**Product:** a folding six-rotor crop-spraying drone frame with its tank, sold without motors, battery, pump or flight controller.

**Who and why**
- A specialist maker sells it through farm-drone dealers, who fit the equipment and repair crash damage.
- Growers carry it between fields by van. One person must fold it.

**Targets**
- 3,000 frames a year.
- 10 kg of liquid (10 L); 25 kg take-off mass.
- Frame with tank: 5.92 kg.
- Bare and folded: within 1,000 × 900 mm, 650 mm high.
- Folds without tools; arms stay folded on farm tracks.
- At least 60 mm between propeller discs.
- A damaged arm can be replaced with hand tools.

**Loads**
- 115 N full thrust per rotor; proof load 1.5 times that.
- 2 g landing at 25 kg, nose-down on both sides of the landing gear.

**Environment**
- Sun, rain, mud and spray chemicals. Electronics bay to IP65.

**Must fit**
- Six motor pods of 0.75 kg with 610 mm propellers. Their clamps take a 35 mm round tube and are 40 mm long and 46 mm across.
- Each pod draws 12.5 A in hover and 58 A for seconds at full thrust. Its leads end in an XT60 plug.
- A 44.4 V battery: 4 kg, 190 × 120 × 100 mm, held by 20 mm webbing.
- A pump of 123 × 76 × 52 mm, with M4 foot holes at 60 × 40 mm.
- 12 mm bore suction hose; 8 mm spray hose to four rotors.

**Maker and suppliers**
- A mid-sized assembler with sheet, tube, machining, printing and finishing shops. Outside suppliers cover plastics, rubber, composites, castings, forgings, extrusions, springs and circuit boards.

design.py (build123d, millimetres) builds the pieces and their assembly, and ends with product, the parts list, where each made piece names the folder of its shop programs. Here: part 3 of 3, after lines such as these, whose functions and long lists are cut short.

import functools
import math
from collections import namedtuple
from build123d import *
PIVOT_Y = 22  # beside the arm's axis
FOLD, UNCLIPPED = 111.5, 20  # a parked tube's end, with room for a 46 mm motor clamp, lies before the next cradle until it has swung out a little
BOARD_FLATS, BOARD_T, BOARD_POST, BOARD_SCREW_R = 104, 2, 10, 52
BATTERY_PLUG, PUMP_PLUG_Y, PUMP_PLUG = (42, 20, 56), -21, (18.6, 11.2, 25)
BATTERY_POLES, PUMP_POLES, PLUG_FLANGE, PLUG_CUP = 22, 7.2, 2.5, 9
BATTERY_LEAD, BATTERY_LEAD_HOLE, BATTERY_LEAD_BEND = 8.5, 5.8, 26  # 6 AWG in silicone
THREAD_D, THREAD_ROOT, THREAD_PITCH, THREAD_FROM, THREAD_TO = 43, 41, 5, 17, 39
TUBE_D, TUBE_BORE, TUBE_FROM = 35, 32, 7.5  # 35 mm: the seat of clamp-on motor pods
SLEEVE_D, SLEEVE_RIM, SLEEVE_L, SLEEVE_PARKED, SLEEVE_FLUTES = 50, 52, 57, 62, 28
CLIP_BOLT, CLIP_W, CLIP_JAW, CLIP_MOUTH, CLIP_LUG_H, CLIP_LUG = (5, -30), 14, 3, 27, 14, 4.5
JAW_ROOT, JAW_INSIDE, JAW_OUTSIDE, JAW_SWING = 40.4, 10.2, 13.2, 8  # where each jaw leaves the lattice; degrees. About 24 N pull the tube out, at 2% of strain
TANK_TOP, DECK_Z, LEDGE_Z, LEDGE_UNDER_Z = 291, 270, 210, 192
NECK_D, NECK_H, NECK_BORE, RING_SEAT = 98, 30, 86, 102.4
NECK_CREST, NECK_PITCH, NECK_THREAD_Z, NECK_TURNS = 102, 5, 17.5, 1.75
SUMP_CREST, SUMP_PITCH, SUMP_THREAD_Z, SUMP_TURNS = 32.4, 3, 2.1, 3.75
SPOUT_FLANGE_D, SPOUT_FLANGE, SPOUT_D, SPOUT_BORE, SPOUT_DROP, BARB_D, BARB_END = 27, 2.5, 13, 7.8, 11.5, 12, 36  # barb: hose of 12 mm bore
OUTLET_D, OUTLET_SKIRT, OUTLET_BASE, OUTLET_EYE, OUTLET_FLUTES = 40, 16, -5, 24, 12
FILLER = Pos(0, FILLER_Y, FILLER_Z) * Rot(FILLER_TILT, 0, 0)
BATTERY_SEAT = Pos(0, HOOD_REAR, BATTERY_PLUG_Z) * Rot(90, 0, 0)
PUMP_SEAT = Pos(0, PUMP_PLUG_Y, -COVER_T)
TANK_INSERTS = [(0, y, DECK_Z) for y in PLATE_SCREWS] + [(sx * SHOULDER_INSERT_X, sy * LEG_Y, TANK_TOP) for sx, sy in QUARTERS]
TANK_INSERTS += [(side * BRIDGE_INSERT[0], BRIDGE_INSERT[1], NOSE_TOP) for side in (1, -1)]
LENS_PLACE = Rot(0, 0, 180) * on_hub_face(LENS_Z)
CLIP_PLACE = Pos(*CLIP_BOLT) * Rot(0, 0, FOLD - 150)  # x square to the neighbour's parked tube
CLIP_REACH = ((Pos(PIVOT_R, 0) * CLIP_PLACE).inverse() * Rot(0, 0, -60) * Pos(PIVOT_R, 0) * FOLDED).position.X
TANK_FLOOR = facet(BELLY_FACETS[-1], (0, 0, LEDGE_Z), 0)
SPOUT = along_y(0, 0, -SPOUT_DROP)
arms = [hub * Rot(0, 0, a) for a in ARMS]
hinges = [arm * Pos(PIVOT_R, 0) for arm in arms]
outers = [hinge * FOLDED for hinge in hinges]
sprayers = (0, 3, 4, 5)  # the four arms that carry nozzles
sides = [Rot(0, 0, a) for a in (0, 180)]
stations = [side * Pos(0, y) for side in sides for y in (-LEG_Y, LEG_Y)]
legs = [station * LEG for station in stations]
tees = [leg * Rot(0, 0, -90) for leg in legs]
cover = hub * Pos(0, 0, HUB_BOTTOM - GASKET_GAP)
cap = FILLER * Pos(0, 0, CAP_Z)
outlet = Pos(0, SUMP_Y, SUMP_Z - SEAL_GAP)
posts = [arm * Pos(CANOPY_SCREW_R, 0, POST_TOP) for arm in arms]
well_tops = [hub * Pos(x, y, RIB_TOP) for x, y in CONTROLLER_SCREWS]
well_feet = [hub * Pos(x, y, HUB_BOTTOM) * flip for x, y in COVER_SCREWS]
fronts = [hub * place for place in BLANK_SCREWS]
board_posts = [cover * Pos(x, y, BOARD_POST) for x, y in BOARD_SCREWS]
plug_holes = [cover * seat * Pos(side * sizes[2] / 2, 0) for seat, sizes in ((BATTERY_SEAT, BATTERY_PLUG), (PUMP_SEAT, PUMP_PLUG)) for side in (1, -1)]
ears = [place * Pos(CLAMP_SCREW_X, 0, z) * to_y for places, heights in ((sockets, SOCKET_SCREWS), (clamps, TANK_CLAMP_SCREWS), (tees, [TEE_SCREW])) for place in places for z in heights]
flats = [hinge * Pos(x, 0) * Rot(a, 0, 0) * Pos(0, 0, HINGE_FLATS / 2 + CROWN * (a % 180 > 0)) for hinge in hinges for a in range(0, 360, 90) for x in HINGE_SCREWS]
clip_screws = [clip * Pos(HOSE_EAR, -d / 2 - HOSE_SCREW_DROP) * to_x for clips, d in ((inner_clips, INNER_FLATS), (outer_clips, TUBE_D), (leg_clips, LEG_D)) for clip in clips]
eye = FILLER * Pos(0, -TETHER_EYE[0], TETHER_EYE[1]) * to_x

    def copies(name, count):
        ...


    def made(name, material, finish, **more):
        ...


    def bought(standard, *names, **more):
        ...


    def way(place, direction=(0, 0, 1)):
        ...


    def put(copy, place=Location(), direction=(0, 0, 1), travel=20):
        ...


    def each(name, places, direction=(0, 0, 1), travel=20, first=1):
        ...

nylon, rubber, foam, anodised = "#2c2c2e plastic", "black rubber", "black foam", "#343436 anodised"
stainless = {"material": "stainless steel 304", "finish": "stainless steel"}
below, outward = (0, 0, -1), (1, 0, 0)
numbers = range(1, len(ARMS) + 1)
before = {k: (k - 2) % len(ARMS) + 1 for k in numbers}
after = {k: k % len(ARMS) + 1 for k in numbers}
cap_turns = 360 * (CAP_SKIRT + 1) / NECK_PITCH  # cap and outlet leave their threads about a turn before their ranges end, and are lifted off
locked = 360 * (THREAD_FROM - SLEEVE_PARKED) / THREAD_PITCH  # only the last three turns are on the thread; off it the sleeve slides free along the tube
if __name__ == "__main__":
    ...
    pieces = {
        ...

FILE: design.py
        **made("Root collar", "rubber EPDM", rubber),
        **made("Hinge body", "PA6-GF30", nylon),
        **made("Hinge liner", "aluminium 6063-T6", "aluminium"),
        **made("Hinge plug", "rubber EPDM", rubber),
        **made("Parking clip", "PA6", nylon),
        **made("Hinge leaf", "PA6-GF30", nylon),
        **made("Outer tube", "carbon fibre", "#2a2a27 plastic"),  # in epoxy, with a glass-fibre layer in the bore; ends and holes sealed
        **made("Tube liner", "aluminium 6061-T6", anodised),
        **made("Lock sleeve", "PA6-GF30", nylon),
        **made("Inner hose clip", "PA6", nylon, flexible=True),
        **made("Outer hose clip", "PA6", nylon, flexible=True),
        **made("Leg hose clip", "PA6", nylon, flexible=True),
        **made("Leg socket", "PA6-GF30", nylon),
        **made("Leg", "aluminium 6061-T6", anodised),
        **made("Tank clamp", "PA6-GF30", nylon),
        **made("Tee", "PA6-GF30", nylon),
        **made("Skid", "aluminium 6061-T6", anodised),
        **made("Foam sleeve", "foam", foam),
        **made("Tank", "HDPE", "white plastic"),
        **made("Battery plate", "aluminium 5052-H32", anodised),
        **made("Plate keeper", "aluminium 5052-H32", anodised),
        **made("Filler cap", "PP", "black plastic"),
        **made("Cap seal", "foam", foam),  # closed-cell polyethylene
        **made("Vent plug", "rubber EPDM", rubber),
        **made("Tether", "rubber EPDM", rubber),
        **made("Neck ring", "PP", "black plastic"),
        **made("Outlet", "PP", "black plastic"),
        **made("Outlet spout", "PP", "black plastic"),
        **made("Outlet seal", "rubber FKM", rubber),
        **bought("ISO7380 M3x6", "Blank screw", **stainless),
        **bought("ISO7380 M3x8", "Controller screw", "Board screw", "Hinge screw", **stainless),
        **bought("ISO7380 M3x10", "Cover screw", "Socket screw", **stainless),
        **bought("ISO7380 M3x8", "Canopy screw", material="stainless steel 304", finish="blackened steel"),
        **bought("ISO7380 M3x20", "Ring bolt", **stainless),
        **bought("ISO7380 M3x30", "Skid bolt", **stainless),
        **bought("ISO7380 M4x40", "Clip bolt", **stainless),
        **bought("ISO7380 M5x12", "Plate screw", **stainless),
        **bought("ISO7380 M5x16", "Keeper screw", **stainless),
        **bought("knurled thumb screw M5 x 16, with collar, head 14 x 12", "Keeper knob", grams=10, threads=[{"male": True, "d": 5, "pitch": 0.8, "from": [0, 0, 0], "to": [0, 0, -16]}], **stainless),
        **bought("ISO7380 M6x55", "Pivot bolt", **stainless),
        **bought("ISO4762 M4x12", "Pad screw", "Root bolt", **stainless),
        **bought("ISO4762 M4x16", "Clamp screw", **stainless),
        **bought("ISO4762 M5x35", "Tank bolt", **stainless),
        **bought("ISO10642 M3x8", "Leaf screw", **stainless),
        **bought("TAPPING 2.9x13", "Hose clip screw", material="stainless steel 304", finish="blackened steel"),
        **bought("ISO10511 M3", "Skid nut", "Ring nut", "Socket nut", **stainless),
        **bought("ISO10511 M4", "Clip nut", "Clamp nut", **stainless),
        **bought("ISO7040 M6", "Pivot nut", **stainless),
        **bought("ISO7089 M6", "Pivot washer", **stainless),
        **bought("large washer ISO 7093 M5", "Tank washer", grams=1.4, **stainless),
        **bought("NYLON M3", "Canopy washer", finish="black plastic"),
        **bought("ISO7089 M4", "Root washer", **stainless),
        **bought("flanged compression limiter M5 x 18, outside 7, knurled, flange 13 x 1", "Tank sleeve", grams=3.1, **stainless),
        **bought("INSERT M3x6", "Hub insert", "Cover insert"),
        **bought("INSERT M4x6", "Pad insert"),
        **bought("INSERT M4x10", "Pump insert"),
        **bought("INSERT M5x10", "Tank insert"),
        **bought("ISO7040 M5", "Tank nut", **stainless),
        **bought("rubber grommet, blind, for a 12 mm hole, 12 x 8, 1.5 mm panel", "Grommet", material="rubber EPDM", finish=rubber, grams=0.9, flexible=True),
        **bought("duckbill and umbrella combination valve 8 x 18, in at 5 mbar, out at 30 mbar", "Vent valve", material="rubber FKM", finish=rubber, grams=0.9),
        **bought("umbrella valve 14 mm, without preload, for a 3 mm hole in a 2 mm wall", "Drain valve", material="silicone", finish=rubber, grams=0.2),
        **bought("QS10 anti-spark battery connector, flanged, 10 mm pins, 60 V 180 A, 400 A peak", "Battery socket", material="PA6", finish="black plastic", grams=45),
        **bought("XT60E-F panel connector, 60 V 30 A", "Pump socket", material="PA6", finish="yellow plastic", grams=7),
    }

    bodies = {"frame": ["Hub-1"], "cap": ["Filler cap-1", "Cap seal-1", "Vent plug-1", "Vent valve-1"], "outlet": ["Outlet-1", "Outlet seal-1"], "spout": ["Outlet spout-1"]}
    joints = [{"name": "cap", "type": "screw", "on": "frame", "moves": "cap", "at": cap.position, "axis": way(cap), "pitch": NECK_PITCH, "range": [0, cap_turns], "comes_out": True},
              {"name": "drain", "type": "screw", "on": "frame", "moves": "outlet", "at": outlet.position, "axis": below, "pitch": SUMP_PITCH, "range": [0, 360 * OUTLET_SKIRT / SUMP_PITCH], "comes_out": True},
              {"name": "spout", "type": "hinge", "on": "outlet", "moves": "spout", "at": outlet.position, "axis": below, "holds_by": ["Outlet seal-1", "Outlet spout-1"]}]
    joins = [["Lamp lens-1", "Hub-1", "glue"], ["Vent plug-1", "Filler cap-1", "snap"], ["Vent valve-1", "Vent plug-1", "snap"], ["Cap seal-1", "Filler cap-1", "press"], ["Outlet seal-1", "Outlet-1", "press"], ["Neck ring-1", "Tank-1", "clamp"]]
    joins += [[insert, host, "press"] for name, count, host in (("Hub insert", 18, "Hub-1"), ("Pad insert", 16, "Hub-1"), ("Cover insert", 4, "Bottom cover-1"),
                                                              ("Tank insert", len(TANK_INSERTS), "Tank-1"), ("Pump insert", 4, "Tank-1"), ("Tank sleeve", 4, "Tank-1"))
              for insert in copies(name, count)]  # knurled, and melted in with a hot tip
    joins += [[grommet, "Bottom cover-1", "snap"] for grommet in (*copies("Grommet", 2), "Drain valve-1")]
    joins += [["Canopy gasket-1", "Hub-1", "glue"], ["Battery socket-1", "Bottom cover-1", "glue"], ["Pump socket-1", "Bottom cover-1", "glue"]]  # the sockets and their screws are bedded in neutral-curing (alkoxy) silicone sealant
    stops, jaws, followers = [], [], []

    order = [
        {"put": ["Hub-1"]},
        *each("Hub insert", posts + well_tops + well_feet + fronts),
        put(copies("Pad insert", 16), direction=below, travel=30),
        *each("Arm grommet", arms, (-1, 0, 0)),
        {"group": "power module", "steps": [
            {"put": ["Bottom cover-1"]}, *each("Cover insert", board_posts), put([*copies("Grommet", 2), "Drain valve-1"], direction=below),
            put("Battery socket-1", BATTERY_SEAT, below), put("Pump socket-1", direction=below), *each("Socket screw", plug_holes, below), *each("Socket nut", plug_holes, travel=10),
            put("Distribution board-1"), put(copies("Board screw", 4)), put("Cover gasket-1", travel=40)]},
        put("@power module", direction=below, travel=60),
        put(copies("Cover screw", 6), direction=below),
    ]

    for k, (arm, hinge, outer) in enumerate(zip(arms, hinges, outers), 1):
        pair = [2 * k - 1, 2 * k]
        nozzle = sprayers.index(k - 1) + 1 if k - 1 in sprayers else 0
        inner_clip, outer_clip = (f"Inner hose clip-{nozzle}", f"Hose clip screw-{nozzle}"), (f"Outer hose clip-{nozzle}", f"Hose clip screw-{nozzle + 4}")
        bodies[f"outer arm {k}"] = [f"Outer tube-{k}", f"Hinge leaf-{k}", f"Tube liner-{k}", *[f"Leaf screw-{n}" for n in pair], *(outer_clip if nozzle else ())]
        bodies[f"sleeve {k}"] = [f"Lock sleeve-{k}"]
        joints += [
            {"name": f"fold {k}", "type": "hinge", "on": "frame", "moves": f"outer arm {k}", "at": (hinge * Pos(0, PIVOT_Y)).position, "axis": [0, 0, 1], "range": [-FOLD, 0],
             "after": {f"fold {before[k]}": -UNCLIPPED}, "holds_by": [f"Parking clip-{after[k]}", f"Outer tube-{k}"]},  # when folded; straight, the lock sleeve holds it
            {"name": f"lock {k}", "type": "screw", "on": f"outer arm {k}", "moves": f"sleeve {k}", "at": (outer * Pos(SLEEVE_PARKED, 0)).position, "axis": way(outer, outward),
             "pitch": THREAD_PITCH, "range": [locked, 0], "after": {f"fold {before[k]}": -UNCLIPPED, f"fold {k}": -FOLD}, "comes_out": True}]
        stops += [{"joint": f"fold {k}", "at": -FOLD, "between": [f"Outer tube-{k}", f"Hinge body-{k}"]}, {"joint": f"fold {k}", "at": 0, "between": [f"Outer tube-{k}", f"Parking clip-{after[k]}"]}]
        for jaw, side in ((f"upper jaw {k}", 1), (f"lower jaw {k}", -1)):
            clip, (low, high) = hinge * CLIP_PLACE, sorted(((JAW_INSIDE - 1) * side, TUBE_D * side))
            jaws += [{"name": jaw, "of": f"Parking clip-{k}", "box": [[JAW_ROOT, -CLIP_W, low], [CLIP_REACH + TUBE_D, CLIP_W, high]],
                      "at": (clip * Pos(JAW_ROOT, 0, side * (JAW_INSIDE + JAW_OUTSIDE) / 2)).position, "axis": way(clip, (0, -side, 0)), "range": [0, JAW_SWING]}]
            followers += [{"joint": jaw, "between": [jaw, f"Outer tube-{before[k]}"], "toward": -1}]
        joins += [[f"Root collar-{k}", f"Inner tube-{k}", "press"], [f"Tube liner-{k}", f"Outer tube-{k}", "glue"], [f"Hinge leaf-{k}", f"Outer tube-{k}", "glue"]]  # the collar is stretched on
        joins += [[f"Arm grommet-{k}", "Hub-1", "snap"], [f"Hinge liner-{k}", f"Inner tube-{k}", "glue"], [f"Root bar-{k}", f"Inner tube-{k}", "glue"]]
        joins += [[f"Hinge plug-{n}", f"Inner tube-{k}", "snap"] for n in pair]
        joins += [[inner_clip[0], f"Inner tube-{k}", "clamp"], [outer_clip[0], f"Outer tube-{k}", "clamp"]] if nozzle else []
        order += [
            {"group": f"inner arm {k}", "steps": [
                {"put": [f"Inner tube-{k}"]}, put(f"Root bar-{k}", arm, (-1, 0, 0), 85),
                put(f"Hinge liner-{k}", arm, outward, 60), put(f"Hinge body-{k}", arm, outward, 60), *each("Hinge screw", flats[8 * k - 8:8 * k], first=8 * k - 7),
                put(f"Hinge plug-{pair[0]}"), put(f"Hinge plug-{pair[1]}", direction=below),
                put(f"Parking clip-{k}", hinge * CLIP_PLACE, outward), put(f"Clip bolt-{k}", travel=50), put(f"Clip nut-{k}", direction=below),
                *([put(inner_clip[0], arm, (-1, 0, 0), 200), put(inner_clip[1], clip_screws[nozzle - 1])] if nozzle else []), put(f"Root collar-{k}", arm, (-1, 0, 0), 120)]},
            put(f"@inner arm {k}", arm, outward, 110),
            put([f"Root washer-{n}" for n in pair]), put([f"Root bolt-{n}" for n in pair], travel=60),
            {"group": f"outer arm {k}", "steps": [
                {"put": [f"Outer tube-{k}"]}, put(f"Tube liner-{k}", outer, (-1, 0, 0), 55), put(f"Hinge leaf-{k}", outer, (0, 1, 0)), put([f"Leaf screw-{n}" for n in pair], outer, (0, 1, 0)),
                put(f"Lock sleeve-{k}", outer, outward, 310), *([put(outer_clip[0], outer, outward, 170), put(outer_clip[1], clip_screws[nozzle + 3])] if nozzle else [])]}]

    for k, outer in enumerate(outers, 1):
        order += [put(f"@outer arm {k}", outer, (0, -1, 0), 80), put(f"Pivot bolt-{k}", travel=60), put(f"Pivot washer-{k}", direction=below), put(f"Pivot nut-{k}", direction=below)]

    def collar(name, first, count):
        """A slit collar with its nuts, built aside."""
        return {"group": name, "steps": [{"put": [name]}, *each("Clamp nut", ears[first - 1:first - 1 + count], first=first)]}

    def tighten(first, count):
        return each("Clamp screw", ears[first - 1:first - 1 + count], below, first=first)

    for k, (station, leg) in enumerate(zip(stations, legs), 1):
        front = {1: 1, 4: 2}.get(k)
        joins += [[f"{name}-{k}", f"Leg-{k}", "clamp"] for name in ("Leg socket", "Tank clamp", "Tee")] + [[f"Foam sleeve-{k}", f"Skid-{(k + 1) // 2}", "press"]]  # the foam is stretched on
        joins += [[f"Leg hose clip-{front}", f"Leg-{k}", "clamp"]] if front else []
        order += [
            collar(f"Leg socket-{k}", 2 * k - 1, 2), put(f"@Leg socket-{k}", direction=below, travel=30), put([f"Pad screw-{n}" for n in range(4 * k - 3, 4 * k + 1)], direction=below, travel=70),
            put(f"Leg-{k}", leg, below, 50), *tighten(2 * k - 1, 2),
            *([put(f"Leg hose clip-{front}", leg, below, 345), put(f"Hose clip screw-{front + 8}", clip_screws[front + 7])] if front else []),
            collar(f"Tank clamp-{k}", 2 * k + 7, 2), put(f"@Tank clamp-{k}", leg, below, 240), *tighten(2 * k + 7, 2), put(f"Tank nut-{k}", station, (0, 1, 0)),
            collar(f"Tee-{k}", k + 16, 1), put(f"@Tee-{k}", leg, below, 35), *tighten(k + 16, 1)]
    order += [
        put(copies("Skid", 2), direction=(0, -1, 0), travel=350), *each("Skid bolt", tees, (0, 1, 0), 35), *each("Skid nut", tees, (0, -1, 0)),
        *each("Foam sleeve", [side * Rot(a, 0, 0) for side in sides for a in (90, -90)], travel=180),
        {"group": "cap", "steps": [{"put": ["Filler cap-1"]}, put("Cap seal-1", cap, below)]},
        {"group": "vent", "steps": [{"put": ["Vent plug-1"]}, put("Vent valve-1", cap, below)]},
        {"group": "outlet", "steps": [{"put": ["Outlet-1"]}, put("Outlet spout-1", Rot(25, 0, 0), travel=50) | {"turn": {"at": (outlet * Pos(0, 15, 2.5)).position, "axis": [1, 0, 0], "angle": -64}}, put("Outlet seal-1")]},
        {"group": "tank", "steps": [
            {"put": ["Tank-1"]}, put(copies("Tank insert", len(TANK_INSERTS))), put(copies("Pump insert", 4), TANK_FLOOR.location), put(copies("Tank sleeve", 4), travel=90),
            put("Battery plate-1", travel=40), put("Plate keeper-1"), put(["Plate screw-1", "Keeper screw-1", "Keeper knob-1"]),
            put("@outlet", direction=below) | {"lead": SUMP_PITCH, "at": outlet.position}, put("Neck ring-1", FILLER, travel=35),
            put("@cap", cap) | {"lead": NECK_PITCH, "at": cap.position}, put("Tether-1", cap, travel=45), put("@vent", cap),
            put("Ring bolt-1", eye, travel=25), put("Ring nut-1", eye, below)]},
        put("@tank", direction=below, travel=340), put(copies("Tank washer", 4), direction=below), put(copies("Tank bolt", 4), direction=below, travel=40),
        put("Controller plate-1"), put(copies("Controller screw", 4)), put("Lamp lens-1", LENS_PLACE), put("Camera blank-1", fronts[0]), *each("Blank screw", fronts),
        put("Canopy gasket-1"), put("Canopy-1", travel=30), put(copies("Canopy washer", 6)), put(copies("Canopy screw", 6)),
    ]

    def leads(seat, y, poles, d, *between):
        """The two leads from a socket's solder cups up to the board."""
        route = [seat * Pos(0, 0, PLUG_CUP), *between, Pos(0, y, BOARD_POST)]
        ends = [[cover * Pos(x, 0) * place for place in route] for x in (-poles / 2, poles / 2)]
        return [{"d": d, "finish": f"{colour} rubber", "through": [["frame", end.position, way(end)] for end in pole]} for colour, pole in zip(("red", "black"), ends)]

    def all_six(joint, value):
        return {joint.format(k): value for k in numbers}

    product = {
        "name": "Agricultural hexacopter drone frame with spray tank",
        "yearly": 3000,
        "pieces": pieces,
        "bodies": bodies,
        "joins": joins,
        "joints": joints,
        "stops": stops,
        "limbs": jaws,
        "followers": followers,
        "slings": [["Tether-1", "frame", "cap"]],
        # One rail: the buyer's 12-cell battery, 44.4 V (50.4 V full), through the anti-spark socket and two 6 AWG leads to J1.
        # Hover at 25 kg takes 75 A, twice that thrust 210 A, and full throttle (115 N a rotor) 350 A for seconds; the socket bears 180 A, and 400 A at peak.
        # J2 to J7 (XT60: 30 A, 60 A at peak) feed the six 80 A controllers, whose motors draw 12.5 A in hover and 58 A at full throttle. As on all such aircraft, no fuse may stop a rotor.
        # The pods' own sleeved leads run through outer tube, bell mouth, lead bay and inner tube, whose bore stores the 45 mm that folding draws out, and enter the well by the arm grommets.
        # J8 feeds the pump socket through a 5 A fuse and two 16 AWG leads; J9 (XT30, 3 A fuse) feeds the flight controller's power module.
        # The frame is sold with no motor, brake, encoder, sensor or stop button: pulling the battery plug cuts everything.
        "cables": leads(BATTERY_SEAT, 0, BATTERY_POLES, BATTERY_LEAD, Pos(0, BATTERY_LEAD_BEND, BOARD_POST - BATTERY_LEAD_BEND) * Rot(90, 0, 0)) + leads(PUMP_SEAT, PUMP_PLUG_Y, PUMP_POLES, 3),
        "order": order,
        "show": [{"move": all_six("fold {}", -2), "seconds": 0.4}, {"move": all_six("fold {}", -FOLD), "seconds": 1.6}, {"move": all_six("lock {}", locked), "seconds": 2},
                 {"move": {"cap": cap_turns}, "seconds": 1}, {"move": {"cap": 0}, "seconds": 1}],
        "carries": [{"on": ["Tank-1"], "newtons": 100}, {"on": ["Battery plate-1"], "newtons": 40}],
        "tools": [{"on": "Tank-1", "at": [0, 0, LEDGE_Z], "payload_kg": 10}],
        "spec": {"grams": 5920, "size": [None, None, 542], "volts": 44.4, "ip": 65, "use": "outdoor, wet",  # IP65 is asked of the electronics bay only
                 "flows": [{"of": "water", "bar": 0.03, "in": (FILLER * Pos(0, 0, NECK_H - 5)).position, "out": (outlet * SPOUT.location * Pos(0, 0, BARB_END - 2)).position, "bore": 7}]},
    }
